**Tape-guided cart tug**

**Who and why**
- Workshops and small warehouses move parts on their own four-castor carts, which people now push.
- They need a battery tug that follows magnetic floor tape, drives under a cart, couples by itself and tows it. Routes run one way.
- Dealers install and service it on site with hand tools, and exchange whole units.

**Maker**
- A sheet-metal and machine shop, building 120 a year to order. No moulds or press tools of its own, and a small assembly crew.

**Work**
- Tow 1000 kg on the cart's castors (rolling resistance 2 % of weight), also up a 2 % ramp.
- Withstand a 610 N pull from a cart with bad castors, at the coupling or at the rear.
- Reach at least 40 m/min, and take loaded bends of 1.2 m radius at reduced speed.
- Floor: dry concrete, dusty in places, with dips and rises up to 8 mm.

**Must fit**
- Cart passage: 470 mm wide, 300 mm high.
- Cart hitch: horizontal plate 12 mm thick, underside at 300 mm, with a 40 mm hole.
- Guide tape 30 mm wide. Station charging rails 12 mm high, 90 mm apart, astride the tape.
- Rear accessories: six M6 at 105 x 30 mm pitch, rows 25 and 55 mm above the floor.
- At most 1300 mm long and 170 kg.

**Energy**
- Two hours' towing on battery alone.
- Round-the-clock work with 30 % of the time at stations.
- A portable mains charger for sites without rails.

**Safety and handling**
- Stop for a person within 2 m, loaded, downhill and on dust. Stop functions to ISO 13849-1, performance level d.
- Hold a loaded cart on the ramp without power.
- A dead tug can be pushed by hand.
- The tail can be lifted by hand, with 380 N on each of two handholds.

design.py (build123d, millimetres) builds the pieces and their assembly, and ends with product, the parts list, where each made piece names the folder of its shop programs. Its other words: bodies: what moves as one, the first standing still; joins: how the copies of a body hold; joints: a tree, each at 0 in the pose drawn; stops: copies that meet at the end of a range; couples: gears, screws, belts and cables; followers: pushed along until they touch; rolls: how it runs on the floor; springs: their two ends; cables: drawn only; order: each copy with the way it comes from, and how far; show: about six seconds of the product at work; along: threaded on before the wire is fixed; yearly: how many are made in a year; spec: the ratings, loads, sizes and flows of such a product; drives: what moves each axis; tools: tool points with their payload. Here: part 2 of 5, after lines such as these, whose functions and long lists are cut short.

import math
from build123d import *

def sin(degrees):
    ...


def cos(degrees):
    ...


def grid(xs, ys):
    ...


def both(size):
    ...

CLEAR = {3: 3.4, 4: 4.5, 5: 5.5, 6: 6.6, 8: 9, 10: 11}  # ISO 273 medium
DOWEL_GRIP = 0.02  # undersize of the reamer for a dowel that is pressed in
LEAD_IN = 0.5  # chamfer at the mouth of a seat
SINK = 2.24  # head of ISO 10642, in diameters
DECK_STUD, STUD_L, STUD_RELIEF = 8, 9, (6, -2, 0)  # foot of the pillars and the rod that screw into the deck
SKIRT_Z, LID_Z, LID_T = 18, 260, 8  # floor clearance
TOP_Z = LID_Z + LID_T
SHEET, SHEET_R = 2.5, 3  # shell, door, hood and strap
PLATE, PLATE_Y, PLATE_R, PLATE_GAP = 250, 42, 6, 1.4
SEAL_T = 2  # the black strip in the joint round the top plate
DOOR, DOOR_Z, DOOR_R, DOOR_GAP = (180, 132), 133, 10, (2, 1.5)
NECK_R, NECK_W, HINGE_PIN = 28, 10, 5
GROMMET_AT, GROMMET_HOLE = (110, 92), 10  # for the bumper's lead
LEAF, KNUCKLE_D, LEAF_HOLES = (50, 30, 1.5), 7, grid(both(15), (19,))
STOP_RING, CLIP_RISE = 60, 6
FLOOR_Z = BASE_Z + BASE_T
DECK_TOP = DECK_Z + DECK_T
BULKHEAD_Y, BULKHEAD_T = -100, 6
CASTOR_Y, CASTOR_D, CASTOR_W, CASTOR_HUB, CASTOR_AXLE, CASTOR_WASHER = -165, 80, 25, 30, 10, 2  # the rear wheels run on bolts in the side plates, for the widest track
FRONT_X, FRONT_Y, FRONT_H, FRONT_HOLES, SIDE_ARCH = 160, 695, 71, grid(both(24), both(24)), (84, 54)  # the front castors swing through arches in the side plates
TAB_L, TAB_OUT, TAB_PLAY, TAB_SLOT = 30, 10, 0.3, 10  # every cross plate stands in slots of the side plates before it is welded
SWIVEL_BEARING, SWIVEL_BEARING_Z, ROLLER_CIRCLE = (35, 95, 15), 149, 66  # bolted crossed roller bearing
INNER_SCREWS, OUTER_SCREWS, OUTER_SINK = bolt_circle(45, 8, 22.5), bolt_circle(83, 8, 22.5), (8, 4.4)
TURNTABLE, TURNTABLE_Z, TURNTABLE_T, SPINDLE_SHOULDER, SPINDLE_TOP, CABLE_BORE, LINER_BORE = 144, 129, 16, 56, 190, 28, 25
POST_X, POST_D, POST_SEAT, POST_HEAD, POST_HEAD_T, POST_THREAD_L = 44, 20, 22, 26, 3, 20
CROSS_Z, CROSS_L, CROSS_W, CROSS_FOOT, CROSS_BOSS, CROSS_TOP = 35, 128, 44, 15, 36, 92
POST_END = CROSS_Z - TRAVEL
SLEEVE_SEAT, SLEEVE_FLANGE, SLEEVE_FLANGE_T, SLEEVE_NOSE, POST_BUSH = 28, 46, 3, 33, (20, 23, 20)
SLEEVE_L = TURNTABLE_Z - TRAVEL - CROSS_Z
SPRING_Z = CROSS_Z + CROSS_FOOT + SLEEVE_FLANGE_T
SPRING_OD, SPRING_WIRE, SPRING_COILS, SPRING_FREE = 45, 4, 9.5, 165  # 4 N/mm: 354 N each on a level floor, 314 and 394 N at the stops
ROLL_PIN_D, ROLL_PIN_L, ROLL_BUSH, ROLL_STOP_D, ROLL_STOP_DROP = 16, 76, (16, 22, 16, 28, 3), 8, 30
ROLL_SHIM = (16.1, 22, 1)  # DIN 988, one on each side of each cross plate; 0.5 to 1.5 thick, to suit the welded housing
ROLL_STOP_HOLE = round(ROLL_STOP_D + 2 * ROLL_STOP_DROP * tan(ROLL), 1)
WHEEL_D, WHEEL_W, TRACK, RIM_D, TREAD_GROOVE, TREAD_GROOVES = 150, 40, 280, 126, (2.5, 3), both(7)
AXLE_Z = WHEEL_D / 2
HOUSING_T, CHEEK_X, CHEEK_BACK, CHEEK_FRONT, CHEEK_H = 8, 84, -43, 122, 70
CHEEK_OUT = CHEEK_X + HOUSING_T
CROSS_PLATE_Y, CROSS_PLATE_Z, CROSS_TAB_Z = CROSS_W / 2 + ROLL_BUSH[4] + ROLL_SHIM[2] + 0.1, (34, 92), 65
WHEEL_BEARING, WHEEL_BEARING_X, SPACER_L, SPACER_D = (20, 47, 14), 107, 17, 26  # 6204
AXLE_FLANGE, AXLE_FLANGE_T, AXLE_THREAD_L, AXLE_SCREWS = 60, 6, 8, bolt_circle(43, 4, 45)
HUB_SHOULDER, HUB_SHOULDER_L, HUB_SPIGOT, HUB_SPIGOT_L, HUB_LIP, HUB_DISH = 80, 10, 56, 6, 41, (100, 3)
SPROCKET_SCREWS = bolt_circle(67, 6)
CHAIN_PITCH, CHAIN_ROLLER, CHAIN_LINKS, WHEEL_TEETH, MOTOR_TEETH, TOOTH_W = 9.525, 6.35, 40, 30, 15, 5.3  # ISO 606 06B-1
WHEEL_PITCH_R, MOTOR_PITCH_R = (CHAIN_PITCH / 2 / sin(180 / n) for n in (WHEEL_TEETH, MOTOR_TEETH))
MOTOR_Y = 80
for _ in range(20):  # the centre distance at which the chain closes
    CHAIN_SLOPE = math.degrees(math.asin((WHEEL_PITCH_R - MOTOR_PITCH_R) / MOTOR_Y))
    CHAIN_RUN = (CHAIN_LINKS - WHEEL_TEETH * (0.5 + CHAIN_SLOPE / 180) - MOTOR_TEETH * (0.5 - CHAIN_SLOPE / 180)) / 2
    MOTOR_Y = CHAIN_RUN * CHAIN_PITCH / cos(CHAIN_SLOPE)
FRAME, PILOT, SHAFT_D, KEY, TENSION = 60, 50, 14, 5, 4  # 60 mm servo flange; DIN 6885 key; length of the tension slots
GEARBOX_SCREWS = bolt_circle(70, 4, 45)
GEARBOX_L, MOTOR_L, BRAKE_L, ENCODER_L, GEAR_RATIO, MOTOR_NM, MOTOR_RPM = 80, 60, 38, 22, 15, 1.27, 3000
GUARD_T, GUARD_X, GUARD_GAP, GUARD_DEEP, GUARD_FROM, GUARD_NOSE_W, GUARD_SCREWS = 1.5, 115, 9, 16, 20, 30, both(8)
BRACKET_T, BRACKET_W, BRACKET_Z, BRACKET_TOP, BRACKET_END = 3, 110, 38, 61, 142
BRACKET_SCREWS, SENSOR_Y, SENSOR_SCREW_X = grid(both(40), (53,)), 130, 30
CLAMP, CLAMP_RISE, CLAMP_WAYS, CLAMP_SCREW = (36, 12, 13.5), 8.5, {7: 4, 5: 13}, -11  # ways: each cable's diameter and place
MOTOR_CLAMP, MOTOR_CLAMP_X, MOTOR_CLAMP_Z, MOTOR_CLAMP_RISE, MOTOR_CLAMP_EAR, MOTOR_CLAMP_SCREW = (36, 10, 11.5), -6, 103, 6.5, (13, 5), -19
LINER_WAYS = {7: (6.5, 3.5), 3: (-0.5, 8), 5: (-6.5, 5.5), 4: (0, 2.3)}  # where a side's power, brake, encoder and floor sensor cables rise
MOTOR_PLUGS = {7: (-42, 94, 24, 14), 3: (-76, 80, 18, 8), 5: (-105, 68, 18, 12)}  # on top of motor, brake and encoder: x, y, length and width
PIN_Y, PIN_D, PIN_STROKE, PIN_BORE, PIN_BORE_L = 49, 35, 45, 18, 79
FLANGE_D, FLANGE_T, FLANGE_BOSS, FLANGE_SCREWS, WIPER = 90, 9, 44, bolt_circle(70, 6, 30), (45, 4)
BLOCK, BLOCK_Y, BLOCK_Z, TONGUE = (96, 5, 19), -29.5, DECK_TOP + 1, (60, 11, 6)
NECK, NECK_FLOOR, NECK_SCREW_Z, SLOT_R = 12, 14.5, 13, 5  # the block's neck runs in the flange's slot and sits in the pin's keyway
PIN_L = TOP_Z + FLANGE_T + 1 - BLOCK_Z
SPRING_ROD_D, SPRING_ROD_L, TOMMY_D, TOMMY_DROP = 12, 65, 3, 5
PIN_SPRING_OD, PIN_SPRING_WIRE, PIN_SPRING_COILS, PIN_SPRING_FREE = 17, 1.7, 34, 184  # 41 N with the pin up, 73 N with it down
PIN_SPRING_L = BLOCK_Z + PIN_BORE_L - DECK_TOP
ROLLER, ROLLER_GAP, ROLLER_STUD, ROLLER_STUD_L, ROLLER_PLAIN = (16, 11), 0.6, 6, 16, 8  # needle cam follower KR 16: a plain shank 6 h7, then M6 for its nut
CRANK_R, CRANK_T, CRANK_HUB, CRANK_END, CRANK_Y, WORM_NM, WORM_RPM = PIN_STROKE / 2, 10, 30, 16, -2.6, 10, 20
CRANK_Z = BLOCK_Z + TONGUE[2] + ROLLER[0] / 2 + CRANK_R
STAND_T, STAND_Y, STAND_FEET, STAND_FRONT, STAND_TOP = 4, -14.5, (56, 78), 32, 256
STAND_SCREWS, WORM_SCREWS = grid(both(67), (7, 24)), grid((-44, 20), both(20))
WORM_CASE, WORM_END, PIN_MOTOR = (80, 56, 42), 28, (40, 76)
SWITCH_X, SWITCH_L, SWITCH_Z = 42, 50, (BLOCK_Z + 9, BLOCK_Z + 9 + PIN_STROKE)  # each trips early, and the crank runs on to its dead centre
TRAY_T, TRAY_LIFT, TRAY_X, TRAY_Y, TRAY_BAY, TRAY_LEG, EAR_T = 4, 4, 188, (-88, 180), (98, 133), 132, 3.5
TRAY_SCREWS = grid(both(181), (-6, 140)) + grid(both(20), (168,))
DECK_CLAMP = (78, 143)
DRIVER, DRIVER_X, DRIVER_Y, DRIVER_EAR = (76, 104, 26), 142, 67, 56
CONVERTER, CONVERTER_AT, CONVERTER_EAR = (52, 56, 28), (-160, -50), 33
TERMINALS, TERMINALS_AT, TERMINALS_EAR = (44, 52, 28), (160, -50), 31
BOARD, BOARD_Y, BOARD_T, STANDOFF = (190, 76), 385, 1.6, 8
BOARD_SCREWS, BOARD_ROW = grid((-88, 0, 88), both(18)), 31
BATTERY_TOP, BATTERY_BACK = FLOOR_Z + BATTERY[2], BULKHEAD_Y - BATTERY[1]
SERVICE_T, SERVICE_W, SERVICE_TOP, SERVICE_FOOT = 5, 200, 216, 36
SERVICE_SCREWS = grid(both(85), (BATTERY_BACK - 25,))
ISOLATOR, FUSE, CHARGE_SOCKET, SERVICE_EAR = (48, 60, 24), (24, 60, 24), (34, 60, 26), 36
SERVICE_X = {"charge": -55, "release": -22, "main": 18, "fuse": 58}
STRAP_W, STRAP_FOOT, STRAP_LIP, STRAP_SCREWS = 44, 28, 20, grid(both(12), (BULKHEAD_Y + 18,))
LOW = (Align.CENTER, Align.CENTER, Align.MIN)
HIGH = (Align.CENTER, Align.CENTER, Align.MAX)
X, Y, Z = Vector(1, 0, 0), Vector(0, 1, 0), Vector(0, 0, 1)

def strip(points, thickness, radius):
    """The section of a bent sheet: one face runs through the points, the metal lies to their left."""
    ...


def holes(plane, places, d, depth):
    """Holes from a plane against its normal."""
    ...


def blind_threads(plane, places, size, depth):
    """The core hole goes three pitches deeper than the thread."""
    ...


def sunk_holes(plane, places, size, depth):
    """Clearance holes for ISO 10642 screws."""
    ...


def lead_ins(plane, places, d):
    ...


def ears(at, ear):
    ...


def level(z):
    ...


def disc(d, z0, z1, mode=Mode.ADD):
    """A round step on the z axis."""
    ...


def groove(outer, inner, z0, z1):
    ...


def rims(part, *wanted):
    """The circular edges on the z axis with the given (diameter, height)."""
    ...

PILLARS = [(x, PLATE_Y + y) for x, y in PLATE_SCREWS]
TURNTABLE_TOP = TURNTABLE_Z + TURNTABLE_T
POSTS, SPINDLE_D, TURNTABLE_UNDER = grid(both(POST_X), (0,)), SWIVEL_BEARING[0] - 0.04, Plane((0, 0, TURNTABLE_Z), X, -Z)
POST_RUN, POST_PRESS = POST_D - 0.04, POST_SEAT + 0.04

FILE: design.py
def make_guide_post():
    with BuildPart() as post:
        disc(POST_HEAD, TURNTABLE_TOP - POST_HEAD_T, TURNTABLE_TOP)
        disc(POST_PRESS, TURNTABLE_Z, TURNTABLE_TOP - POST_HEAD_T)
        disc(POST_RUN, POST_END, TURNTABLE_Z)
        chamfer(rims(post, (POST_PRESS, TURNTABLE_Z)), 0.5)
        chamfer(rims(post, (POST_RUN, POST_END)), 1)
        blind_threads(Plane((0, 0, POST_END), X, -Z), [(0, 0)], 10, POST_THREAD_L)
    return post.part


SLEEVE_PRESS = SLEEVE_SEAT + 0.04


def make_spring_sleeve():
    """Seats and guides the spring, holds two bushes, and is the upper stop."""
    with BuildPart() as sleeve:
        disc(SLEEVE_PRESS, 0, CROSS_FOOT)
        disc(SLEEVE_FLANGE, CROSS_FOOT, CROSS_FOOT + SLEEVE_FLANGE_T)
        disc(SLEEVE_NOSE, CROSS_FOOT + SLEEVE_FLANGE_T, SLEEVE_L)
        disc(POST_BUSH[1], 0, SLEEVE_L, Mode.SUBTRACT)
        chamfer(rims(sleeve, (SLEEVE_PRESS, 0), (POST_BUSH[1], 0), (POST_BUSH[1], SLEEVE_L)), 0.5)
        chamfer(rims(sleeve, (SLEEVE_NOSE, SLEEVE_L)), 1.5)
    return sleeve.part


def make_crosshead():
    with BuildPart() as crosshead:
        with Locations((0, 0, CROSS_Z)):
            Box(CROSS_L, CROSS_W, CROSS_FOOT, align=LOW)
            Box(CROSS_BOSS, CROSS_W, CROSS_TOP - CROSS_Z, align=LOW)
        holes(level(CROSS_Z + CROSS_FOOT), POSTS, SLEEVE_SEAT, CROSS_FOOT)
        holes(Plane.XZ.offset(CROSS_W / 2), [(0, AXLE_Z)], ROLL_BUSH[1], CROSS_W)
        holes(Plane.XZ.offset(CROSS_W / 2), [(0, AXLE_Z - ROLL_STOP_DROP)], ROLL_STOP_D - DOWEL_GRIP, CROSS_W)
        chamfer([e for e in crosshead.edges().filter_by(GeomType.CIRCLE) if e.radius > ROLL_STOP_D and e.center().Z > CROSS_Z + 1], LEAD_IN)
    return crosshead.part


ROLL_PIN_RUN, CROSS_PLATE_OUT = ROLL_PIN_D - 0.04, CROSS_PLATE_Y + HOUSING_T
ROLL_CLIP, ROLL_CLIP_Y = (15.2, 1.1), CROSS_PLATE_OUT + ROLL_SHIM[2]  # groove to DIN 471 16 x 1


def make_roll_pin():
    with BuildPart() as pin:
        disc(ROLL_PIN_RUN, -ROLL_PIN_L / 2, ROLL_PIN_L / 2)
        chamfer(pin.edges().filter_by(GeomType.CIRCLE), 0.5)
        for z in (ROLL_CLIP_Y, -ROLL_CLIP_Y - ROLL_CLIP[1]):
            groove(ROLL_PIN_D + 1, ROLL_CLIP[0], z, z + ROLL_CLIP[1])
    return pin.part


def coil(outer, wire, length):
    with BuildPart() as spring:
        disc(outer, 0, length)
        disc(outer - 2 * wire, 0, length, Mode.SUBTRACT)
    return spring.part


def make_suspension_spring():
    return coil(SPRING_OD, SPRING_WIRE, TURNTABLE_Z - SPRING_Z)


# ---------------------------------------------------------------- drive; on the axle's line x points to the motor, y up and z outward
CHEEK_END, GUARD_THREAD_L = Plane((CHEEK_FRONT, 0, HOUSING_T / 2), Y, X), 9


def make_cheek():
    with BuildPart() as cheek:
        with BuildSketch() as flat:
            with Locations((CHEEK_BACK, 0)):
                Rectangle(CHEEK_FRONT - CHEEK_BACK, CHEEK_H, align=(Align.MIN, Align.CENTER))
            fillet(flat.vertices(), 3)
            with Locations((MOTOR_Y, 0)):
                SlotCenterToCenter(TENSION, PILOT + 0.5, mode=Mode.SUBTRACT)
                with Locations(*GEARBOX_SCREWS):
                    SlotCenterToCenter(TENSION, CLEAR[5] + 0.2, mode=Mode.SUBTRACT)
            with Locations(*grid(both(CROSS_PLATE_Y + HOUSING_T / 2), (CROSS_TAB_Z - AXLE_Z,))):
                Rectangle(HOUSING_T + TAB_PLAY, TAB_L + TAB_PLAY, mode=Mode.SUBTRACT)  # for the cross plates' tabs
        extrude(amount=HOUSING_T)
        holes(level(HOUSING_T), [(0, 0)], WHEEL_BEARING[0], HOUSING_T)
        lead_ins(level(HOUSING_T), [(0, 0)], WHEEL_BEARING[0])
        holes(level(HOUSING_T), AXLE_SCREWS, 6, HOUSING_T)
        blind_threads(CHEEK_END, grid(GUARD_SCREWS, (0,)), 4, GUARD_THREAD_L)
    return cheek.part


CLAMP_PAD, CLAMP_THREAD_L = Plane((0, MOTOR_CLAMP_Z, HOUSING_T / 2), -X, Y), 9


def make_cross_plate():
    """y is the height above the floor."""
    with BuildPart() as plate:
        with BuildSketch():
            with Locations((0, CROSS_PLATE_Z[0])):
                Rectangle(2 * CHEEK_X, CROSS_PLATE_Z[1] - CROSS_PLATE_Z[0], align=(Align.CENTER, Align.MIN))
            with Locations((0, CROSS_TAB_Z)):
                Rectangle(2 * (CHEEK_OUT - 1), TAB_L)  # tabs
            with Locations((-MOTOR_CLAMP_X, MOTOR_CLAMP_Z)):
                Rectangle(MOTOR_CLAMP[0], MOTOR_CLAMP_Z - AXLE_Z, align=(Align.CENTER, Align.MAX))  # lifts the cable clamp above the motor
        extrude(amount=HOUSING_T)
        holes(level(HOUSING_T), [(0, AXLE_Z)], ROLL_PIN_D, HOUSING_T)
        lead_ins(level(HOUSING_T), [(0, AXLE_Z)], ROLL_PIN_D)
        holes(level(HOUSING_T), [(0, AXLE_Z - ROLL_STOP_DROP)], ROLL_STOP_HOLE, HOUSING_T)
        holes(level(HOUSING_T), BRACKET_SCREWS, 5, HOUSING_T)
        blind_threads(CLAMP_PAD, [(MOTOR_CLAMP_SCREW, 0)], 4, CLAMP_THREAD_L)
    return plate.part


AXLE_COLLAR_L = WHEEL_BEARING_X - CHEEK_OUT
AXLE_SEAT_END = AXLE_COLLAR_L + 2 * WHEEL_BEARING[2] + SPACER_L
AXLE_PILOT, AXLE_RELIEF = WHEEL_BEARING[0] - 0.04, (18.4, AXLE_SEAT_END - 2, AXLE_SEAT_END)


def make_axle():
    """z = 0 bears on the cheek; the end has the M20 x 1 thread of a KM4 locknut."""
    with BuildPart() as axle:
        disc(AXLE_PILOT, 1 - HOUSING_T, 0)
        disc(AXLE_FLANGE, 0, AXLE_FLANGE_T)
        disc(SPACER_D, AXLE_FLANGE_T, AXLE_COLLAR_L)
        disc(WHEEL_BEARING[0], AXLE_COLLAR_L, AXLE_SEAT_END + AXLE_THREAD_L)
        chamfer(rims(axle, (AXLE_PILOT, 1 - HOUSING_T), (WHEEL_BEARING[0], AXLE_SEAT_END + AXLE_THREAD_L)), 0.8)
        groove(SPACER_D, *AXLE_RELIEF)
        sunk_holes(level(AXLE_FLANGE_T), AXLE_SCREWS, 6, AXLE_FLANGE_T)
    return axle.part


HUB_FACE = -WHEEL_W / 2 - HUB_SHOULDER_L  # where the sprocket lies
HUB_FLOOR = WHEEL_BEARING_X - TRACK / 2
HUB_CLIP = HUB_FLOOR + 2 * WHEEL_BEARING[2] + SPACER_L
HUB_GROOVE = (49.5, 1.85)  # DIN 472 47 x 1.75
HUB_BORE, SPROCKET_SEAT, HUB_THREAD_L = WHEEL_BEARING[1] - 0.02, Plane((0, 0, HUB_FACE), X, -Z), 14  # N7 for the turning outer rings


def make_wheel_hub():
    """z = 0 is the middle of the tread."""
    with BuildPart() as hub:
        disc(RIM_D, -WHEEL_W / 2, WHEEL_W / 2)
        disc(HUB_SHOULDER, HUB_FACE, -WHEEL_W / 2)
        disc(HUB_SPIGOT, HUB_FACE - HUB_SPIGOT_L, HUB_FACE)
        disc(HUB_LIP, HUB_FACE - HUB_SPIGOT_L, HUB_FLOOR, Mode.SUBTRACT)
        disc(HUB_BORE, HUB_FLOOR, WHEEL_W / 2, Mode.SUBTRACT)
        disc(HUB_DISH[0], WHEEL_W / 2 - HUB_DISH[1], WHEEL_W / 2, Mode.SUBTRACT)
        disc(HUB_GROOVE[0], HUB_CLIP, HUB_CLIP + HUB_GROOVE[1], Mode.SUBTRACT)
        chamfer(rims(hub, (RIM_D, WHEEL_W / 2), (HUB_DISH[0], WHEEL_W / 2)), 1)
        chamfer(rims(hub, (HUB_BORE, WHEEL_W / 2 - HUB_DISH[1]), (HUB_SPIGOT, HUB_FACE - HUB_SPIGOT_L)), 0.5)
        blind_threads(SPROCKET_SEAT, SPROCKET_SCREWS, 6, HUB_THREAD_L)
    return hub.part


SPACER_BORE = WHEEL_BEARING[0] + 0.3


def make_bearing_spacer():
    with BuildPart() as spacer:
        disc(SPACER_D, 0, SPACER_L)
        disc(SPACER_BORE, 0, SPACER_L, Mode.SUBTRACT)
        chamfer(rims(spacer, (SPACER_BORE, 0), (SPACER_BORE, SPACER_L)), 0.5)
    return spacer.part


def make_chain_guard():
    """A tray over the motor's sprocket and both runs of the chain; z = 0 is the inside of its face."""
    tip = CHEEK_FRONT - GUARD_T

    def rim(x):  # the line from which the long flanges bend
        return (WHEEL_PITCH_R + GUARD_GAP - GUARD_T - x * sin(CHAIN_SLOPE)) / cos(CHAIN_SLOPE)

    def flange(deep):
        return strip([(-3, GUARD_T), (2 * GUARD_T, GUARD_T), (2 * GUARD_T, -deep)][::-1], GUARD_T, GUARD_T)

    with BuildPart() as guard:
        with BuildSketch():
            Polygon((GUARD_FROM, -rim(GUARD_FROM)), (tip, -rim(tip)), (tip, rim(tip)), (GUARD_FROM, rim(GUARD_FROM)), align=None)
            Circle(HUB_SHOULDER / 2 + 3, mode=Mode.SUBTRACT)
        extrude(amount=GUARD_T)
        for s in both(1):
            out, middle = Vector(sin(CHAIN_SLOPE), s * cos(CHAIN_SLOPE), 0), (GUARD_FROM + tip) / 2
            with BuildSketch(Plane((middle, s * rim(middle), 0), out, out.cross(Z))):
                add(flange(GUARD_DEEP))
            extrude(amount=(tip - GUARD_FROM) / 2 - 2, both=True)
        with BuildSketch(Plane((tip, 0, 0), X, -Y)):
            add(flange(GUARD_X - CHEEK_X + 2))
        extrude(amount=GUARD_NOSE_W / 2, both=True)
        holes(Plane((CHEEK_FRONT + GUARD_T, 0, CHEEK_X + HOUSING_T / 2 - GUARD_X), Y, X), grid(GUARD_SCREWS, (0,)), CLEAR[4], GUARD_T)
    return guard.part


SENSOR_SCREWS = grid(both(SENSOR_SCREW_X), (SENSOR_Y,))


def make_sensor_bracket():
    """Non-magnetic; it passes under the motor. One carries the tape sensor, the other the tag reader."""
    with BuildPart() as bracket:
        with BuildSketch(Plane.YZ):
            add(strip([(CROSS_PLATE_OUT, BRACKET_TOP), (CROSS_PLATE_OUT, BRACKET_Z), (BRACKET_END, BRACKET_Z)], BRACKET_T, 4))
        extrude(amount=BRACKET_W / 2, both=True)
        fillet(bracket.edges().filter_by(Axis.Z).group_by(Axis.Y)[-1], 6)
        holes(Plane.XZ.offset(-CROSS_PLATE_OUT), BRACKET_SCREWS, CLEAR[5], BRACKET_T)
        holes(level(BRACKET_Z + BRACKET_T), SENSOR_SCREWS, CLEAR[4], BRACKET_T)
    return bracket.part


# ---------------------------------------------------------------- tow pin
PIN_RUN, PIN_SIDE = PIN_D - 0.06, Plane.XZ.offset(NECK_FLOOR)
KEYWAY_W, KEYWAY_END, SLOT_W = NECK + 0.05, BLOCK[2] + SLOT_R, NECK + 0.3
SLOT_END, FLANGE_BOSS_L = BLOCK_Z + KEYWAY_END + PIN_STROKE - TOP_Z, TOP_Z - BLOCK_Z


def open_slot(plane, width, end):
    """Milled in from the lower end, on the side toward the crank."""
    with BuildSketch(plane) as slot:
        with Locations((0, end)):
            RectangleRounded(width, 2 * PIN_L, SLOT_R, align=(Align.CENTER, Align.MAX))
    extrude(slot.sketch, amount=PIN_D / 2, mode=Mode.SUBTRACT)


def make_tow_pin():
    with BuildPart() as pin:
        disc(PIN_RUN, 0, PIN_L)
        chamfer(rims(pin, (PIN_RUN, PIN_L)), 2)
        disc(PIN_BORE, 0, PIN_BORE_L, Mode.SUBTRACT)  # the spring's room
        chamfer(rims(pin, (PIN_BORE, 0), (PIN_RUN, 0)), 1)
        open_slot(PIN_SIDE, KEYWAY_W, KEYWAY_END)
        holes(PIN_SIDE, [(0, NECK_SCREW_Z)], 5, NECK_FLOOR)
    return pin.part


def make_pin_flange():
    """Its one greased bore is the pin's only guide: 37 of it bear with the pin up, 60 at mid stroke."""
    with BuildPart() as flange:
        disc(FLANGE_D, 0, FLANGE_T)
        disc(FLANGE_BOSS, -FLANGE_BOSS_L, 0)
        disc(PIN_D, -FLANGE_BOSS_L, FLANGE_T, Mode.SUBTRACT)
        disc(WIPER[0], FLANGE_T - WIPER[1], FLANGE_T, Mode.SUBTRACT)
        chamfer(rims(flange, (FLANGE_D, FLANGE_T), (FLANGE_BOSS, -FLANGE_BOSS_L), (PIN_D, -FLANGE_BOSS_L)), 1)
        chamfer(rims(flange, (WIPER[0], FLANGE_T)), LEAD_IN)
        open_slot(PIN_SIDE, SLOT_W, SLOT_END)
        sunk_holes(level(FLANGE_T), FLANGE_SCREWS, 6, FLANGE_T)
    return flange.part


BLOCK_BACK, BLOCK_INNER_R = Plane.XZ.offset(-BLOCK_Y), 3.5


def make_pin_block():
    """The crank's roller bears on its tongue, and the end switches see its web."""
    with BuildPart() as block:
        with BuildSketch() as flat:
            with Locations((0, BLOCK_Y)):
                Rectangle(*BLOCK[:2], align=(Align.CENTER, Align.MIN))
                Rectangle(NECK, -BLOCK_Y - NECK_FLOOR, align=(Align.CENTER, Align.MIN))
                Rectangle(*TONGUE[:2], align=(Align.CENTER, Align.MAX))
            fillet([v for v in flat.vertices() if BLOCK_Y - 1 < v.Y < BLOCK_Y + BLOCK[1] + 1 and abs(v.X) < BLOCK[0] / 2 - 1], BLOCK_INNER_R)
        extrude(amount=BLOCK[2])
        with Locations((0, BLOCK_Y, TONGUE[2])):
            Box(BLOCK[0], TONGUE[1], BLOCK[2], align=(Align.CENTER, Align.MAX, Align.MIN), mode=Mode.SUBTRACT)
        sunk_holes(BLOCK_BACK, [(0, NECK_SCREW_Z)], 5, -BLOCK_Y)
    return block.part


def make_spring_rod():
    """Screws into the deck, tightened by a tommy bar."""
    with BuildPart() as rod:
        disc(SPRING_ROD_D, 0, SPRING_ROD_L)
        disc(DECK_STUD, -STUD_L, 0)
        groove(SPRING_ROD_D, *STUD_RELIEF)
        with Locations(Location((0, 0, SPRING_ROD_L - TOMMY_DROP), (0, 90, 0))):
            Cylinder(TOMMY_D / 2, SPRING_ROD_D, mode=Mode.SUBTRACT)
        chamfer(rims(rod, (SPRING_ROD_D, SPRING_ROD_L), (DECK_STUD, -STUD_L)), 0.8)
    return rod.part


def make_pin_spring():
    return coil(PIN_SPRING_OD, PIN_SPRING_WIRE, PIN_SPRING_L)


HUB_KEYWAY, CRANK_SET_L = SHAFT_D / 2 + 2.3, 6  # DIN 6885
CRANK_SIDES = [(Plane(way * CRANK_HUB / 2 + Z * CRANK_T / 2, Z, way), tip) for way, tip in ((X, SHAFT_D / 2 + 2), (Y, SHAFT_D / 2))]  # one set screw on the key, one on the shaft


def make_crank():
    with BuildPart() as crank:
        with BuildSketch():
            Circle(CRANK_HUB / 2)
            with Locations((-CRANK_R, 0)):
                Circle(CRANK_END / 2)
            with Locations((-CRANK_R / 2, 0)):
                Rectangle(CRANK_R, CRANK_END)
        extrude(amount=CRANK_T)
        holes(level(CRANK_T), [(0, 0)], SHAFT_D, CRANK_T)
        Box(HUB_KEYWAY, KEY, CRANK_T, align=(Align.MIN, Align.CENTER, Align.MIN), mode=Mode.SUBTRACT)
        holes(level(CRANK_T), [(-CRANK_R, 0)], ROLLER_STUD, CRANK_T)
        for side, _ in CRANK_SIDES:
            holes(side, [(0, 0)], 4, CRANK_HUB / 2)
    return crank.part


STAND_FACE, WORM_PILOT = Plane((0, STAND_Y + STAND_T, CRANK_Z), -X, Y), 24


def make_pin_motor_stand():
    """Drawn in its place on the deck: its feet straddle the roller's line of thrust. It also holds the two end switches."""
    face, (inner, outer) = STAND_Y + STAND_T, STAND_FEET
    with BuildPart() as stand:
        for x in (inner, -outer):
            with BuildSketch(Plane.YZ.offset(x)):
                add(strip([(STAND_Y, STAND_TOP), (STAND_Y, DECK_TOP), (STAND_FRONT, DECK_TOP)], STAND_T, STAND_T))
            extrude(amount=outer - inner)
        with BuildSketch(Plane.XZ.offset(-face)):
            relief, knee = inner - STAND_T, DECK_TOP + 2 * STAND_T + 1
            half = [(relief, BLOCK_Z), (relief, knee), (inner, knee), (inner, STAND_TOP)]
            Polygon(*half, *[(-x, z) for x, z in half[::-1]], align=None)
        extrude(amount=STAND_T)
        sunk_holes(STAND_FACE, [(-x, z) for x, z in WORM_SCREWS], 4, STAND_T)
        holes(STAND_FACE, [(0, 0)], WORM_PILOT + 0.3, STAND_T)
        holes(STAND_FACE, [(-SWITCH_X, z - CRANK_Z) for z in SWITCH_Z], 8.4, STAND_T)
        holes(level(DECK_TOP + STAND_T), STAND_SCREWS, CLEAR[5], STAND_T)
    return stand.part


# ---------------------------------------------------------------- carriers of the electrics
UNIT_SCREWS = ears((DRIVER_X, DRIVER_Y), DRIVER_EAR) + ears((-DRIVER_X, DRIVER_Y), DRIVER_EAR) + ears(CONVERTER_AT, CONVERTER_EAR) + ears(TERMINALS_AT, TERMINALS_EAR)
TRAY_TAPS = UNIT_SCREWS + grid(both(DECK_CLAMP[0] - CLAMP_SCREW), DECK_CLAMP[1:])


def make_electrical_plate():
    with BuildPart() as plate:
        with BuildSketch() as flat:
            half = [(TRAY_BAY[0], TRAY_BAY[1]), (TRAY_BAY[0], 0), (TRAY_LEG, 0), (TRAY_LEG, TRAY_Y[0]), (TRAY_X, TRAY_Y[0]), (TRAY_X, TRAY_Y[1])]
            Polygon(*half, *[(-x, y) for x, y in half[::-1]], align=None)
            fillet(flat.vertices(), 5)
            with Locations(*PILLARS[:2]):
                Circle(16, mode=Mode.SUBTRACT)
            with Locations(*TRAY_SCREWS):
                Circle(CLEAR[5] / 2, mode=Mode.SUBTRACT)
        extrude(amount=TRAY_T)
        holes(level(TRAY_T), TRAY_TAPS, 4, TRAY_T)
    return plate.part


SERVICE = Plane.XZ.offset(SERVICE_T - BATTERY_BACK)  # the face that the open door shows
SERVICE_TAPS = grid(SERVICE_X.values(), [DOOR_Z + z for z in both(SERVICE_EAR)])


def make_service_panel():
    """Drawn in its place; it is also the battery's rear stop."""
    with BuildPart() as panel:
        with BuildSketch(Plane.YZ):
            add(strip([(BATTERY_BACK - SERVICE_FOOT, FLOOR_Z), (BATTERY_BACK, FLOOR_Z), (BATTERY_BACK, SERVICE_TOP)], SERVICE_T, SERVICE_T))
        extrude(amount=SERVICE_W / 2, both=True)
        fillet(panel.edges().filter_by(Axis.Y).group_by(Axis.Z)[-1], 6)
        holes(level(FLOOR_Z + SERVICE_T), SERVICE_SCREWS, CLEAR[6], SERVICE_T)
        holes(SERVICE, SERVICE_TAPS, 4, SERVICE_T)
    return panel.part

def make_battery_strap():
    """Drawn in its place: over the battery, and hooked behind the service panel."""
    hook = BATTERY_BACK - SERVICE_T
    with BuildPart() as strap:
        with BuildSketch(Plane.YZ):
            top = BATTERY_TOP + SHEET
            add(strip([(hook - SHEET, top - STRAP_LIP), (hook - SHEET, top), (BULKHEAD_Y + SHEET, top), (BULKHEAD_Y + SHEET, DECK_TOP + SHEET), (BULKHEAD_Y + STRAP_FOOT, DECK_TOP + SHEET)][::-1], SHEET, SHEET_R))
        extrude(amount=STRAP_W / 2, both=True)
        holes(level(DECK_TOP + SHEET), STRAP_SCREWS, CLEAR[5], SHEET)
    return strap.part


def make_controller_board():
    with BuildPart() as board:
        with BuildSketch():
            RectangleRounded(*BOARD, 2)
            with Locations(*BOARD_SCREWS):
                Circle(1.6, mode=Mode.SUBTRACT)
        extrude(amount=BOARD_T)
    return board.part


# ---------------------------------------------------------------- standard parts
def hex_socket(af, top, deep):
    with BuildSketch(level(top)) as socket:
        RegularPolygon(af / 2, 6, major_radius=False)
    extrude(socket.sketch, amount=-deep, mode=Mode.SUBTRACT)


def shank(screw, d, length):
    disc(d, -length, 0)
    chamfer(rims(screw, (d, -length)), min(0.12 * d, 0.6))


def make_cap_screw(d, length):  # ISO 4762
    head, key = {3: (5.5, 2.5), 4: (7, 3), 5: (8.5, 4), 6: (10, 5), 8: (13, 6)}[d]
    with BuildPart() as screw:
        shank(screw, d, length)
        disc(head, 0, d)
        chamfer(rims(screw, (head, d)), 0.1 * d)
        hex_socket(key, d, 0.55 * d)
    return screw.part


def make_button_screw(d, length):  # ISO 7380
    head, key = {3: (5.7, 2), 4: (7.6, 2.5), 5: (9.5, 3), 6: (10.5, 4), 8: (14, 5), 10: (17.5, 6)}[d]
    with BuildPart() as screw:
        with BuildSketch(Plane.XZ):
            with BuildLine():
                Polyline((0.4 * d, 0.55 * d), (0, 0.55 * d), (0, 0), (head / 2, 0), (head / 2, 0.08 * d))
                RadiusArc((head / 2, 0.08 * d), (0.4 * d, 0.55 * d), -head / 2)
            make_face()
        revolve()
        shank(screw, d, length)
        hex_socket(key, 0.55 * d, 0.33 * d)
    return screw.part


def make_sunk_screw(d, length):  # ISO 10642
    with BuildPart() as screw:
        shank(screw, d, length)
        Cone(d / 2, SINK * d / 2, (SINK - 1) * d / 2, align=HIGH)
        hex_socket({4: 2.5, 5: 3, 6: 4, 10: 6}[d], 0, 0.44 * d)
    return screw.part


def make_set_screw(d, length):  # ISO 4026
    with BuildPart() as screw:
        shank(screw, d, length)
        hex_socket(d / 2, 0, 0.45 * d)
    return screw.part


def make_tapping_screw():  # 2.9 x 9.5, pan head
    with BuildPart() as screw:
        shank(screw, 2.9, 9.5)
        disc(5.6, 0, 2.2)
        fillet(rims(screw, (5.6, 2.2)), 1)
        with Locations((0, 0, 2.2), Location((0, 0, 2.2), (0, 0, 90))):
            Box(3, 0.7, 2.4, mode=Mode.SUBTRACT)
    return screw.part


def hexagon(af, z0, z1):
    with BuildSketch(level(z0)) as outline:
        RegularPolygon(af / 2, 6, major_radius=False)
    extrude(outline.sketch, amount=z1 - z0)


def make_hex_screw(d, length, af, high):  # ISO 4017
    with BuildPart() as screw:
        shank(screw, d, length)
        hexagon(af, 0, high)
    return screw.part


def make_nut(d, af, high):
    with BuildPart() as nut:
        hexagon(af, 0, high)
        disc(d, 0, high, Mode.SUBTRACT)
    return nut.part


def make_ring(bore, outside, length):
    """A washer, spacer or plain bush."""
    with BuildPart() as ring:
        disc(outside, 0, length)
        disc(bore, 0, length, Mode.SUBTRACT)
    return ring.part


def make_flanged_bush(bore, outside, length, flange, thick):
    """z = 0 is the face of the seat; the flange stands on it."""
    with BuildPart() as bush:
        disc(outside, thick - length, 0)
        disc(flange, 0, thick)
        disc(bore, -length, thick, Mode.SUBTRACT)
        chamfer(rims(bush, (outside, thick - length), (bore, thick - length), (bore, thick)), 0.5)
    return bush.part


def make_dowel(d, length):  # ISO 8734
    with BuildPart() as dowel:
        disc(d, 0, length)
        chamfer(dowel.edges().filter_by(GeomType.CIRCLE), 0.1 * d)
    return dowel.part


def bearing_split(size):
    return size[0] + 0.32 * (size[1] - size[0])


def make_inner_ring(size):
    bore, _, wide = size
    with BuildPart() as ring:
        disc(bearing_split(size), 0, wide)
        disc(bore, 0, wide, Mode.SUBTRACT)
        chamfer(rims(ring, (bore, 0), (bore, wide)), wide / 25)
    return ring.part


def make_outer_ring(size):
    """With the balls and both seals."""
    bore, outside, wide = size
    with BuildPart() as ring:
        disc(outside, 0, wide)
        chamfer(ring.edges().filter_by(GeomType.CIRCLE), wide / 25)
        disc(bearing_split(size) + 0.1, 0, wide, Mode.SUBTRACT)
        for z in (0, wide - 0.3):
            disc(outside - 0.3 * (outside - bore), z, z + 0.3, Mode.SUBTRACT)
    return ring.part


def make_shaft_circlip(groove_d, thick, back, lug, gap):  # DIN 471
    inner = groove_d / 2
    with BuildPart() as ring:
        with BuildSketch():
            with Locations((0, 0.2 * back)):
                Circle(inner + 0.8 * back)
            with Locations((0, -0.6 * inner)):
                Rectangle(gap + 2 * lug, inner + lug, align=(Align.CENTER, Align.MAX))
            Circle(inner + lug, mode=Mode.INTERSECT)
            Circle(inner, mode=Mode.SUBTRACT)
            Rectangle(gap, inner + 2 * lug, align=(Align.CENTER, Align.MAX), mode=Mode.SUBTRACT)
            with Locations(*[(x, -math.sqrt((inner + lug / 2) ** 2 - x * x)) for x in both((gap + lug) / 2)]):
                Circle(0.2 * lug, mode=Mode.SUBTRACT)
        extrude(amount=thick)
    return ring.part


def make_bore_circlip(groove_d, thick, back, lug, gap):  # DIN 472
    outer = groove_d / 2
    with BuildPart() as ring:
        with BuildSketch():
            Circle(outer)
            with Locations((0, -0.2 * back)):
                Circle(outer - 0.8 * back, mode=Mode.SUBTRACT)
            with Locations((0, lug - outer)):
                Rectangle(gap + 1.8 * lug, lug, align=(Align.CENTER, Align.MAX))
            Circle(outer, mode=Mode.INTERSECT)
            Rectangle(gap, 2 * outer, align=(Align.CENTER, Align.MAX), mode=Mode.SUBTRACT)
            with Locations(*grid(both(gap / 2 + 0.45 * lug), (0.6 * lug - outer,))):
                Circle(0.18 * lug, mode=Mode.SUBTRACT)
        extrude(amount=thick)
    return ring.part


def make_slotted_nut(d, outside, high, slots):
    with BuildPart() as nut:
        disc(outside, 0, high)
        disc(d, 0, high, Mode.SUBTRACT)
        with PolarLocations(outside / 2, slots):
            Box(2.6, 3.5, high, align=LOW, mode=Mode.SUBTRACT)
    return nut.part


def make_weld_stud():  # ISO 13918 PT, M4 x 10
    with BuildPart() as stud:
        disc(4, 0, 10)
        disc(5.5, 0, 0.8)
    return stud.part


def make_hinge_screw():  # shoulder 5 x 8, M4
    with BuildPart() as screw:
        shank(screw, 4, 8)
        disc(HINGE_PIN, 0, 8)
        disc(9, 8, 12)
        hex_socket(2.5, 12, 2)
    return screw.part


HEXAGON_STANDOFF_MALE_M = 3  # both threads, major diameter
HEXAGON_STANDOFF_MALE_PITCH = 0.5  # thread pitch
HEXAGON_STANDOFF_MALE_L = 8  # length of the hexagon, the height that it gives
HEXAGON_STANDOFF_MALE_STUD = 6  # stud length
HEXAGON_STANDOFF_MALE_AF = 5.5  # width across flats
HEXAGON_STANDOFF_MALE_DEPTH = 6  # female thread depth


def make_hexagon_standoff_male_standoff():
    up, down = (Align.CENTER, Align.CENTER, Align.MIN), (Align.CENTER, Align.CENTER, Align.MAX)
    with BuildPart() as standoff:
        Cylinder(0.59 * HEXAGON_STANDOFF_MALE_AF, HEXAGON_STANDOFF_MALE_L, align=up)
        chamfer(standoff.edges().filter_by(GeomType.CIRCLE), 0.08 * HEXAGON_STANDOFF_MALE_AF)  # turned ends, which cut the hexagon's corners
        with BuildSketch():
            RegularPolygon(HEXAGON_STANDOFF_MALE_AF / 2, 6, major_radius=False, rotation=30)
        extrude(amount=HEXAGON_STANDOFF_MALE_L, mode=Mode.INTERSECT)
        with Locations((0, 0, HEXAGON_STANDOFF_MALE_L)):
            Cylinder(HEXAGON_STANDOFF_MALE_M / 2, HEXAGON_STANDOFF_MALE_DEPTH, align=down, mode=Mode.SUBTRACT)  # female thread, at its major diameter
        Cylinder(HEXAGON_STANDOFF_MALE_M / 2 - 0.65 * HEXAGON_STANDOFF_MALE_PITCH, 1.5 * HEXAGON_STANDOFF_MALE_PITCH, align=down)  # undercut
        with Locations((0, 0, -1.5 * HEXAGON_STANDOFF_MALE_PITCH)):
            Cylinder(HEXAGON_STANDOFF_MALE_M / 2, HEXAGON_STANDOFF_MALE_STUD - 1.5 * HEXAGON_STANDOFF_MALE_PITCH, align=down)  # stud
        chamfer(standoff.edges().group_by(Axis.Z)[0], 0.6 * HEXAGON_STANDOFF_MALE_PITCH)
    return standoff.part


def make_swivel_inner_ring():
    with BuildPart() as ring:
        disc(ROLLER_CIRCLE - 0.1, 0, SWIVEL_BEARING[2])
        disc(SWIVEL_BEARING[0], 0, SWIVEL_BEARING[2], Mode.SUBTRACT)
        chamfer(ring.edges().filter_by(GeomType.CIRCLE), 0.6)
        holes(level(SWIVEL_BEARING[2]), INNER_SCREWS, 4, SWIVEL_BEARING[2])
    return ring.part


def make_swivel_outer_ring():
    """With the rollers and both seals."""
    with BuildPart() as ring:
        disc(SWIVEL_BEARING[1], 0, SWIVEL_BEARING[2])
        disc(ROLLER_CIRCLE, 0, SWIVEL_BEARING[2], Mode.SUBTRACT)
        chamfer(ring.edges().filter_by(GeomType.CIRCLE), 0.6)
        holes(level(SWIVEL_BEARING[2]), OUTER_SCREWS, CLEAR[4], SWIVEL_BEARING[2])
        holes(level(OUTER_SINK[1]), OUTER_SCREWS, *OUTER_SINK)
    return ring.part


def make_cable_liner():
    """z = 0 lies on the spindle's top."""
    with BuildPart() as liner:
        disc(CABLE_BORE + 0.1, TURNTABLE_Z - SPINDLE_TOP, 0)
        disc(SWIVEL_BEARING[0] - 2, 0, 2)
        disc(LINER_BORE, -SPINDLE_TOP, 2, Mode.SUBTRACT)
        fillet(rims(liner, (LINER_BORE, 2), (LINER_BORE, TURNTABLE_Z - SPINDLE_TOP)), 1)
    return liner.part


def make_pin_wiper():
    with BuildPart() as wiper:
        disc(WIPER[0], 0, WIPER[1])
        disc(PIN_D - 0.5, 0, WIPER[1], Mode.SUBTRACT)  # the lip, stretched over the pin
        for z0, z1 in ((0, 2), (3, WIPER[1])):
            disc(PIN_D + 1, z0, z1, Mode.SUBTRACT)
    return wiper.part


def make_plate_seal():
    """Stuck round the top plate's edge; the lid squeezes it by 30 %."""
    with BuildPart() as seal:
        with BuildSketch():
            RectangleRounded(PLATE + 2 * SEAL_T, PLATE + 2 * SEAL_T, PLATE_R + SEAL_T)
            RectangleRounded(PLATE, PLATE, PLATE_R, mode=Mode.SUBTRACT)
        extrude(amount=LID_T - 1)
    return seal.part


KNUCKLE_Z = KNUCKLE_D / 2 + 0.05
KNUCKLE_AXIS = Location((0, 0, KNUCKLE_Z), (0, 90, 0))


def hinge_leaf(knuckles):
    """The pin lies along x; knuckles: the middle and length of each."""
    with Locations((0, LEAF[1], 0)):
        Box(LEAF[0], LEAF[1] - KNUCKLE_D / 2 - 1, LEAF[2], align=(Align.CENTER, Align.MAX, Align.MIN))
    for x, length in knuckles:
        with Locations((x, 0, 0)):
            Box(length, KNUCKLE_D, LEAF[2], align=(Align.CENTER, Align.MIN, Align.MIN))
        with Locations(Pos(x, 0, 0) * KNUCKLE_AXIS):
            Cylinder(KNUCKLE_D / 2, length)
    holes(level(LEAF[2]), LEAF_HOLES, CLEAR[4], LEAF[2])


def make_fixed_leaf():
    with BuildPart() as leaf:
        hinge_leaf([(x, 0.3 * LEAF[0]) for x in both(0.35 * LEAF[0])])
        with Locations(KNUCKLE_AXIS):
            Cylinder(2, LEAF[0])
    return leaf.part


def make_hatch_leaf():
    with BuildPart() as leaf:
        hinge_leaf([(0, 0.4 * LEAF[0] - 0.4)])
        with Locations(KNUCKLE_AXIS):
            Cylinder(2.05, LEAF[0], mode=Mode.SUBTRACT)
    return leaf.part


def make_cable_clamp():
    """Its two halves, drawn as one; the cables run along y"""
    with BuildPart() as clamp:
        Box(*CLAMP, align=LOW)
        for d, x in CLAMP_WAYS.items():
            holes(Plane.XZ.offset(CLAMP[1] / 2), [(x, CLAMP_RISE)], d + 0.1, CLAMP[1])
        holes(level(CLAMP[2]), [(CLAMP_SCREW, 0)], CLEAR[4], CLAMP[2])
        holes(level(CLAMP[2]), [(CLAMP_SCREW, 0)], 8, CLAMP[2] - EAR_T)
    return clamp.part


def make_motor_clamp():
    """Its two halves, drawn as one; the cables run along y"""
    with BuildPart() as clamp:
        with Locations((MOTOR_CLAMP_X, 0)):
            Box(*MOTOR_CLAMP, align=LOW)
        with Locations((MOTOR_CLAMP_X - MOTOR_CLAMP[0] / 2, 0, MOTOR_CLAMP_EAR[1])):
            Box(2 * MOTOR_CLAMP_EAR[0], *MOTOR_CLAMP[1:], align=LOW, mode=Mode.SUBTRACT)  # room for a spanner
        for d in MOTOR_PLUGS:
            holes(Plane.XZ.offset(MOTOR_CLAMP[1] / 2), [(LINER_WAYS[d][0], MOTOR_CLAMP_RISE)], d + 0.1, MOTOR_CLAMP[1])
        holes(level(MOTOR_CLAMP_EAR[1]), [(MOTOR_CLAMP_SCREW, 0)], CLEAR[4], MOTOR_CLAMP_EAR[1])
    return clamp.part


def make_cable_clip():
    """The cable runs along y."""
    with BuildPart() as clip:
        Box(12, 12, 1.5, align=LOW)
        Box(8, 6, CLIP_RISE + 4, align=LOW)
        holes(Plane.XZ.offset(3), [(0, CLIP_RISE)], 4.1, 6)
        with Locations((0, 0, CLIP_RISE)):
            Box(3, 6, 4, align=LOW, mode=Mode.SUBTRACT)
    return clip.part


def make_grommet():
    with BuildPart() as grommet:
        disc(GROMMET_HOLE + 4, 0, 2)
        fillet(rims(grommet, (GROMMET_HOLE + 4, 2)), 1)
        disc(GROMMET_HOLE, -SHEET, 0)
        with Locations((0, 0, -SHEET)):
            Cone(GROMMET_HOLE / 2 - 1.5, GROMMET_HOLE / 2 + 0.8, 8, align=HIGH)  # push-in sleeve
        disc(5, -SHEET - 8, 2, Mode.SUBTRACT)
    return grommet.part


# ---------------------------------------------------------------- bought drive parts
def square(side, z0, z1, corner):
    with BuildSketch(level(z0)) as outline:
        Rectangle(side, side)
        chamfer(outline.vertices(), corner)
    extrude(outline.sketch, amount=z1 - z0)


def make_gearbox():
    """z = 0 is the mounting face."""
    with BuildPart() as gearbox:
        square(FRAME, -12, 0, 3)
        disc(FRAME - 2, 20 - GEARBOX_L, -12)  # ring gear of both stages
        square(FRAME, -GEARBOX_L, 20 - GEARBOX_L, 5)
        disc(PILOT, 0, 3)
        disc(30, 2, 3, Mode.SUBTRACT)  # lip seal
        disc(SHAFT_D + 0.1, -25, 3, Mode.SUBTRACT)
        holes(level(0), GEARBOX_SCREWS, 5, 12)
    return gearbox.part


KEYWAY, SHAFT_OUT = Plane((SHAFT_D / 2 - 3, 0, 16), Z, X), 26


def make_gearbox_shaft():
    with BuildPart() as shaft:
        disc(SHAFT_D, -25, SHAFT_OUT)
        chamfer(rims(shaft, (SHAFT_D, SHAFT_OUT)), 0.5)
        with BuildSketch(KEYWAY):
            SlotOverall(PARALLEL_KEY_L, KEY)
        extrude(amount=KEY, mode=Mode.SUBTRACT)
    return shaft.part


PARALLEL_KEY_B = 5  # width
PARALLEL_KEY_H = 5  # height
PARALLEL_KEY_L = 16  # length over the round ends
PARALLEL_KEY_CHAMFER = 0.3  # chamfer of the long edges


def make_parallel_key_key():
    with BuildPart() as key:
        with BuildSketch():
            SlotOverall(PARALLEL_KEY_L, PARALLEL_KEY_B)
        extrude(amount=PARALLEL_KEY_H)
        chamfer(key.faces().sort_by(Axis.Z)[0].edges() + key.faces().sort_by(Axis.Z)[-1].edges(), PARALLEL_KEY_CHAMFER)
    return key.part


PLUG_Z = MOTOR_CLAMP_Z + MOTOR_CLAMP_RISE


def top_plug(d, case):
    """An angled, screw-locked plug that lifts off upward; its cable leaves toward the gearbox."""
    x, y, length, width = MOTOR_PLUGS[d]
    with Locations((y - MOTOR_Y, case / 2 - 8, x - CHEEK_X)):
        Box(width, PLUG_Z + d / 2 + 2 - AXLE_Z - case / 2 + 8, length, align=(Align.CENTER, Align.MIN, Align.CENTER))


def make_drive_motor():
    back = -GEARBOX_L - MOTOR_L
    with BuildPart() as motor:
        square(FRAME, back, -GEARBOX_L, 9)
        square(FRAME, -GEARBOX_L - 8, -GEARBOX_L, 5)
        top_plug(7, FRAME)
    return motor.part


def make_motor_brake():
    with BuildPart() as brake:
        square(FRAME - 1, -GEARBOX_L - MOTOR_L - BRAKE_L, -GEARBOX_L - MOTOR_L, 9)
        top_plug(3, FRAME)
    return brake.part


def make_motor_encoder():
    front = -GEARBOX_L - MOTOR_L - BRAKE_L
    with BuildPart() as encoder:
        disc(48, front - ENCODER_L, front)
        fillet(rims(encoder, (48, front - ENCODER_L)), 1.5)
        top_plug(5, 48)
    return encoder.part


def toothed(teeth, pitch_r):
    """A sprocket's plate, centred on z = 0, with a gap on +x."""
    tips = pitch_r + 0.21 * CHAIN_PITCH
    seat, flank, half = 0.505 * CHAIN_ROLLER, 0.12 * CHAIN_ROLLER * (teeth + 2), 70 - 45 / teeth
    end = Vector(pitch_r - seat * cos(half), seat * sin(half))
    centre = Vector(pitch_r - (seat + flank) * cos(half), (seat + flank) * sin(half))
    reach = tips + 0.3
    turn = math.degrees(math.atan2(centre.Y, centre.X) - math.acos((centre.length ** 2 + reach ** 2 - flank ** 2) / (2 * centre.length * reach)))
    tip = Vector(reach * cos(turn), reach * sin(turn))
    with BuildSketch(mode=Mode.PRIVATE) as gap:
        with BuildLine():
            ThreePointArc(end, (pitch_r - seat, 0), (end.X, -end.Y))
            RadiusArc((end.X, -end.Y), (tip.X, -tip.Y), flank)
            Polyline((tip.X, -tip.Y), (reach + 1, 0), tip)
            RadiusArc(tip, end, flank)
        make_face()
    with BuildSketch(level(-TOOTH_W / 2)) as plate:
        Circle(tips)
        with PolarLocations(0, teeth):
            add(gap.sketch, mode=Mode.SUBTRACT)
    extrude(plate.sketch, amount=TOOTH_W)


def make_wheel_sprocket():
    with BuildPart() as sprocket:
        toothed(WHEEL_TEETH, WHEEL_PITCH_R)
        disc(HUB_SPIGOT + 0.05, -TOOTH_W, TOOTH_W, Mode.SUBTRACT)
        holes(level(TOOTH_W / 2), SPROCKET_SCREWS, CLEAR[6], TOOTH_W)
    return sprocket.part


SPROCKET_HUB, SPROCKET_SET_Z = 32, -10


def make_motor_sprocket():
    with BuildPart() as sprocket:
        toothed(MOTOR_TEETH, MOTOR_PITCH_R)
        disc(SPROCKET_HUB, -17, 0)
        disc(SHAFT_D, -17, TOOTH_W, Mode.SUBTRACT)
        Box(HUB_KEYWAY, KEY, 40, align=(Align.MIN, Align.CENTER, Align.CENTER), mode=Mode.SUBTRACT)
        holes(Plane((SPROCKET_HUB / 2, 0, SPROCKET_SET_Z), Y, X), [(0, 0)], 5, SPROCKET_HUB / 2)
    return sprocket.part


WHEEL_PHASE = 90 - CHAIN_SLOPE
MOTOR_PHASE = WHEEL_PHASE + (CHAIN_RUN % 1 + 1) * 360 / MOTOR_TEETH


def chain_links():
    """Where each link lies, clockwise from the top of the wheel's sprocket."""
    wrap, pins = MOTOR_TEETH * (0.5 - CHAIN_SLOPE / 180), []
    top, motor = Vector(sin(CHAIN_SLOPE), cos(CHAIN_SLOPE)), Vector(MOTOR_Y, 0)
    for s in range(CHAIN_LINKS):
        if s < CHAIN_RUN:
            pins.append(top * WHEEL_PITCH_R + Vector(top.Y, -top.X) * s * CHAIN_PITCH)
        elif s < CHAIN_RUN + wrap:
            pins.append(motor + top.rotate(Axis.Z, (CHAIN_RUN - s) * 360 / MOTOR_TEETH) * MOTOR_PITCH_R)
        elif s < 2 * CHAIN_RUN + wrap:
            pins.append(motor + Vector(top.X, -top.Y) * MOTOR_PITCH_R - Vector(top.Y, top.X) * (s - CHAIN_RUN - wrap) * CHAIN_PITCH)
        else:
            pins.append(top.rotate(Axis.Z, (CHAIN_LINKS - s) * 360 / WHEEL_TEETH) * WHEEL_PITCH_R)
    return [Location((p + q) / 2, (0, 0, math.degrees(math.atan2(q.Y - p.Y, q.X - p.X)))) for p, q in zip(pins, pins[1:] + pins[:1])]


def make_chain():
    """Inner links with their rollers, outer links with their pins."""
    links = chain_links()
    with BuildPart() as chain:
        for places, inside, outside in ((links[::2], 2.86, 4.27), (links[1::2], 4.3, 5.35)):
            for s in both(1):
                with BuildSketch(level(s * inside)):
                    with Locations(*places):
                        SlotCenterToCenter(CHAIN_PITCH, 8.26)
                extrude(amount=s * (outside - inside))
        with Locations(*[link * Pos(CHAIN_PITCH / 2, 0) for link in links]):
            Cylinder(CHAIN_ROLLER / 2, 5.72)
            Cylinder(1.64, 13.5)
    return chain.part


def make_tyre():
    with BuildPart() as tyre:
        disc(WHEEL_D, -WHEEL_W / 2, WHEEL_W / 2)
        fillet(tyre.edges().filter_by(GeomType.CIRCLE), 5)
        for z in TREAD_GROOVES:  # they clear dust and water from under the tread
            groove(WHEEL_D + 1, WHEEL_D - 2 * TREAD_GROOVE[1], z - TREAD_GROOVE[0] / 2, z + TREAD_GROOVE[0] / 2)
        disc(RIM_D + 0.1, -WHEEL_W / 2, WHEEL_W / 2, Mode.SUBTRACT)  # room for the bond
    return tyre.part


CASTOR_SLEEVE, CASTOR_RIM, CASTOR_BOSS = 15, 62, 34


def make_castor_wheel():
    """With the outer rings and balls of its two bearings; z = 0 is the middle of the tread."""
    with BuildPart() as wheel:
        disc(CASTOR_D, -CASTOR_W / 2, CASTOR_W / 2)
        fillet(wheel.edges().filter_by(GeomType.CIRCLE), 5)
        for z in (-CASTOR_W / 2, 5):
            groove(CASTOR_RIM, CASTOR_BOSS, z, z + CASTOR_W / 2 - 5)
        disc(CASTOR_SLEEVE + 0.1, -CASTOR_W, CASTOR_W, Mode.SUBTRACT)
    return wheel.part


def make_castor_sleeve():
    """The bearings' inner rings and their spacers, which the bolt clamps."""
    with BuildPart() as sleeve:
        disc(CASTOR_SLEEVE + 4, -CASTOR_HUB / 2, CASTOR_HUB / 2)
        groove(CASTOR_SLEEVE + 5, CASTOR_SLEEVE, -CASTOR_W / 2 - 0.1, CASTOR_W / 2 + 0.1)
        disc(CASTOR_AXLE + 0.1, -CASTOR_HUB, CASTOR_HUB, Mode.SUBTRACT)
    return sleeve.part


SWIVEL_CASTOR_D = 50  # wheel diameter
SWIVEL_CASTOR_W = 20  # tread width
SWIVEL_CASTOR_H = FRONT_H  # total height, floor to plate top
SWIVEL_CASTOR_PL = 60  # plate length
SWIVEL_CASTOR_PW = 60  # plate width
SWIVEL_CASTOR_PT = 2.5  # plate thickness
SWIVEL_CASTOR_HOLE = 6.4  # bolt hole
SWIVEL_CASTOR_OFF = 25  # axle behind the swivel axis
SWIVEL_CASTOR_HUB = 22  # hub length, between the fork's legs
SWIVEL_CASTOR_AXLE = 6  # axle bolt
SWIVEL_CASTOR_T = 2  # fork sheet thickness
SWIVEL_CASTOR_RACE = 42  # diameter of the swivel bearing
SWIVEL_CASTOR_RH = 7  # height of the swivel bearing


def make_swivel_castor_plate():
    with BuildPart() as plate:
        with Locations((0, 0, -SWIVEL_CASTOR_PT / 2)):
            Box(SWIVEL_CASTOR_PL, SWIVEL_CASTOR_PW, SWIVEL_CASTOR_PT)
        fillet(plate.edges().filter_by(Axis.Z), 2.5 * SWIVEL_CASTOR_PT)
        with Locations(*FRONT_HOLES):
            Hole(SWIVEL_CASTOR_HOLE / 2)
        with Locations((0, 0, -SWIVEL_CASTOR_PT)):  # upper ball race
            Cone(0.36 * SWIVEL_CASTOR_RACE, 0.46 * SWIVEL_CASTOR_RACE, 0.45 * SWIVEL_CASTOR_RH, rotation=(180, 0, 0), align=(Align.CENTER, Align.CENTER, Align.MIN))
        floor = SWIVEL_CASTOR_PT + SWIVEL_CASTOR_RH + SWIVEL_CASTOR_T
        disc(SWIVEL_CASTOR_AXLE + 2, -floor - 0.2, 0)  # king pin, riveted under the fork
        with Locations((0, 0, -floor - 0.2)):
            Cone(0.8 * SWIVEL_CASTOR_AXLE + 1, 0.6 * SWIVEL_CASTOR_AXLE, 0.3 * SWIVEL_CASTOR_AXLE, rotation=(180, 0, 0), align=(Align.CENTER, Align.CENTER, Align.MIN))
        Cylinder(0.8 * SWIVEL_CASTOR_AXLE, SWIVEL_CASTOR_PT, mode=Mode.SUBTRACT)  # the pin's head lies sunk in the plate
    return plate.part


def make_swivel_castor_fork():
    top, axle = -SWIVEL_CASTOR_PT - SWIVEL_CASTOR_RH, SWIVEL_CASTOR_D / 2 - SWIVEL_CASTOR_H
    with BuildPart() as fork:
        with BuildSketch(Plane.YZ):  # bent sheet: a crown and two legs
            with Locations((0, top - SWIVEL_CASTOR_H)):
                RectangleRounded(SWIVEL_CASTOR_HUB + 2 * SWIVEL_CASTOR_T, 2 * SWIVEL_CASTOR_H, 2.5 * SWIVEL_CASTOR_T)
                RectangleRounded(SWIVEL_CASTOR_HUB, 2 * SWIVEL_CASTOR_H - 2 * SWIVEL_CASTOR_T, 1.5 * SWIVEL_CASTOR_T, mode=Mode.SUBTRACT)
        extrude(amount=2 * SWIVEL_CASTOR_D, both=True)
        with BuildSketch(Plane.XZ):  # outline from the side
            with Locations((-SWIVEL_CASTOR_OFF, axle)):
                Circle(1.3 * SWIVEL_CASTOR_AXLE)
            with Locations((0, top - SWIVEL_CASTOR_RH / 2)):
                Rectangle(SWIVEL_CASTOR_RACE, SWIVEL_CASTOR_RH)
            make_hull()
        extrude(amount=SWIVEL_CASTOR_D, both=True, mode=Mode.INTERSECT)
        with Locations((0, 0, top)):  # lower ball race
            Cone(SWIVEL_CASTOR_RACE / 2, 0.46 * SWIVEL_CASTOR_RACE, 0.5 * SWIVEL_CASTOR_RH, align=(Align.CENTER, Align.CENTER, Align.MIN))
        with Locations((0, 0, top)):
            Cylinder(SWIVEL_CASTOR_AXLE / 2 + 1.1, 3 * SWIVEL_CASTOR_RH, mode=Mode.SUBTRACT)
        with Locations(Location((-SWIVEL_CASTOR_OFF, 0, axle), (90, 0, 0))):
            Cylinder(SWIVEL_CASTOR_AXLE / 2, SWIVEL_CASTOR_HUB + 2 * SWIVEL_CASTOR_T + 1.6 * SWIVEL_CASTOR_AXLE)
        for side in (-1, 1):  # bolt head and nut
            with BuildSketch(Plane((-SWIVEL_CASTOR_OFF, side * (SWIVEL_CASTOR_HUB / 2 + SWIVEL_CASTOR_T), axle), (1, 0, 0), (0, side, 0))):
                RegularPolygon(0.8 * SWIVEL_CASTOR_AXLE, 6, major_radius=False)
            extrude(amount=0.65 * SWIVEL_CASTOR_AXLE)
    return fork.part


def make_swivel_castor_wheel():
    with BuildPart() as wheel:
        with Locations(Location((-SWIVEL_CASTOR_OFF, 0, SWIVEL_CASTOR_D / 2 - SWIVEL_CASTOR_H), (90, 0, 0))):
            Cylinder(SWIVEL_CASTOR_D / 2, SWIVEL_CASTOR_W)
        fillet(wheel.edges().filter_by(GeomType.CIRCLE), 0.16 * SWIVEL_CASTOR_W)
        for side in (-1, 1):
            with Locations(Location((-SWIVEL_CASTOR_OFF, side * SWIVEL_CASTOR_W / 2, SWIVEL_CASTOR_D / 2 - SWIVEL_CASTOR_H), (90, 0, 0))):
                Cylinder(0.38 * SWIVEL_CASTOR_D, 0.06 * SWIVEL_CASTOR_W, mode=Mode.SUBTRACT)  # the rim lies in from the tread
                Cylinder(0.33 * SWIVEL_CASTOR_D, 0.6 * SWIVEL_CASTOR_W, mode=Mode.SUBTRACT)
        with Locations(Location((-SWIVEL_CASTOR_OFF, 0, SWIVEL_CASTOR_D / 2 - SWIVEL_CASTOR_H), (90, 0, 0))):
            Cylinder(0.9 * SWIVEL_CASTOR_AXLE + 2, SWIVEL_CASTOR_HUB - 0.4)
            Cylinder(SWIVEL_CASTOR_AXLE / 2 + 0.1, 2 * SWIVEL_CASTOR_HUB, mode=Mode.SUBTRACT)
    return wheel.part


def make_worm_gearbox():
    """z = 0 is the mounting face; the motor lies toward -x."""
    with BuildPart() as gearbox:
        with BuildSketch():
            with Locations((WORM_END, 0)):
                RectangleRounded(*WORM_CASE[:2], 4, align=(Align.MAX, Align.CENTER))
        extrude(amount=-WORM_CASE[2])
        disc(WORM_PILOT, 0, 3)
        disc(SHAFT_D + 0.1, -WORM_CASE[2], 3, Mode.SUBTRACT)
        holes(level(0), WORM_SCREWS, 4, 10)
    return gearbox.part


def make_pin_motor():
    with BuildPart() as motor:
        with Locations(Location((WORM_END - WORM_CASE[0], 0, -WORM_CASE[2] / 2), (0, -90, 0))):
            Cylinder(PIN_MOTOR[0] / 2, PIN_MOTOR[1], align=LOW)
            Cylinder(7, PIN_MOTOR[1] + 2.5, align=LOW)
    return motor.part


WORM_SHAFT_END, CRANK_KEY = CRANK_Y + CRANK_T - STAND_Y, Pos(SHAFT_D / 2 - 3, 0, CRANK_Y - STAND_Y)


def make_worm_shaft():
    with BuildPart() as shaft:
        disc(SHAFT_D, -WORM_CASE[2], WORM_SHAFT_END)
        chamfer(rims(shaft, (SHAFT_D, WORM_SHAFT_END)), LEAD_IN)
        with Locations(CRANK_KEY):
            Box(KEY, KEY, CRANK_T, align=(Align.MIN, Align.CENTER, Align.MIN), mode=Mode.SUBTRACT)
    return shaft.part


def make_crank_key():
    with BuildPart() as key:
        Box(KEY, KEY, CRANK_T, align=(Align.MIN, Align.CENTER, Align.MIN))
        chamfer(key.edges().filter_by(Axis.Z), PARALLEL_KEY_CHAMFER)
    return key.part


def make_roller_stud():
    """z = 0 bears on the crank."""
    with BuildPart() as stud:
        shank(stud, ROLLER_STUD, ROLLER_STUD_L)
        disc(11, 0, ROLLER_GAP + ROLLER[1])
        hex_socket(3, ROLLER_GAP + ROLLER[1], 3)
        groove(12, 9, ROLLER_GAP + 1, ROLLER_GAP + ROLLER[1] - 1)
    return stud.part


def make_roller_outer_ring():
    """With its needles."""
    with BuildPart() as ring:
        disc(ROLLER[0], 0, ROLLER[1])
        chamfer(ring.edges().filter_by(GeomType.CIRCLE), 0.3)
        disc(9.05, 0, ROLLER[1], Mode.SUBTRACT)
        for z in (0, ROLLER[1] - 1.05):
            disc(11.1, z, z + 1.05, Mode.SUBTRACT)
    return ring.part
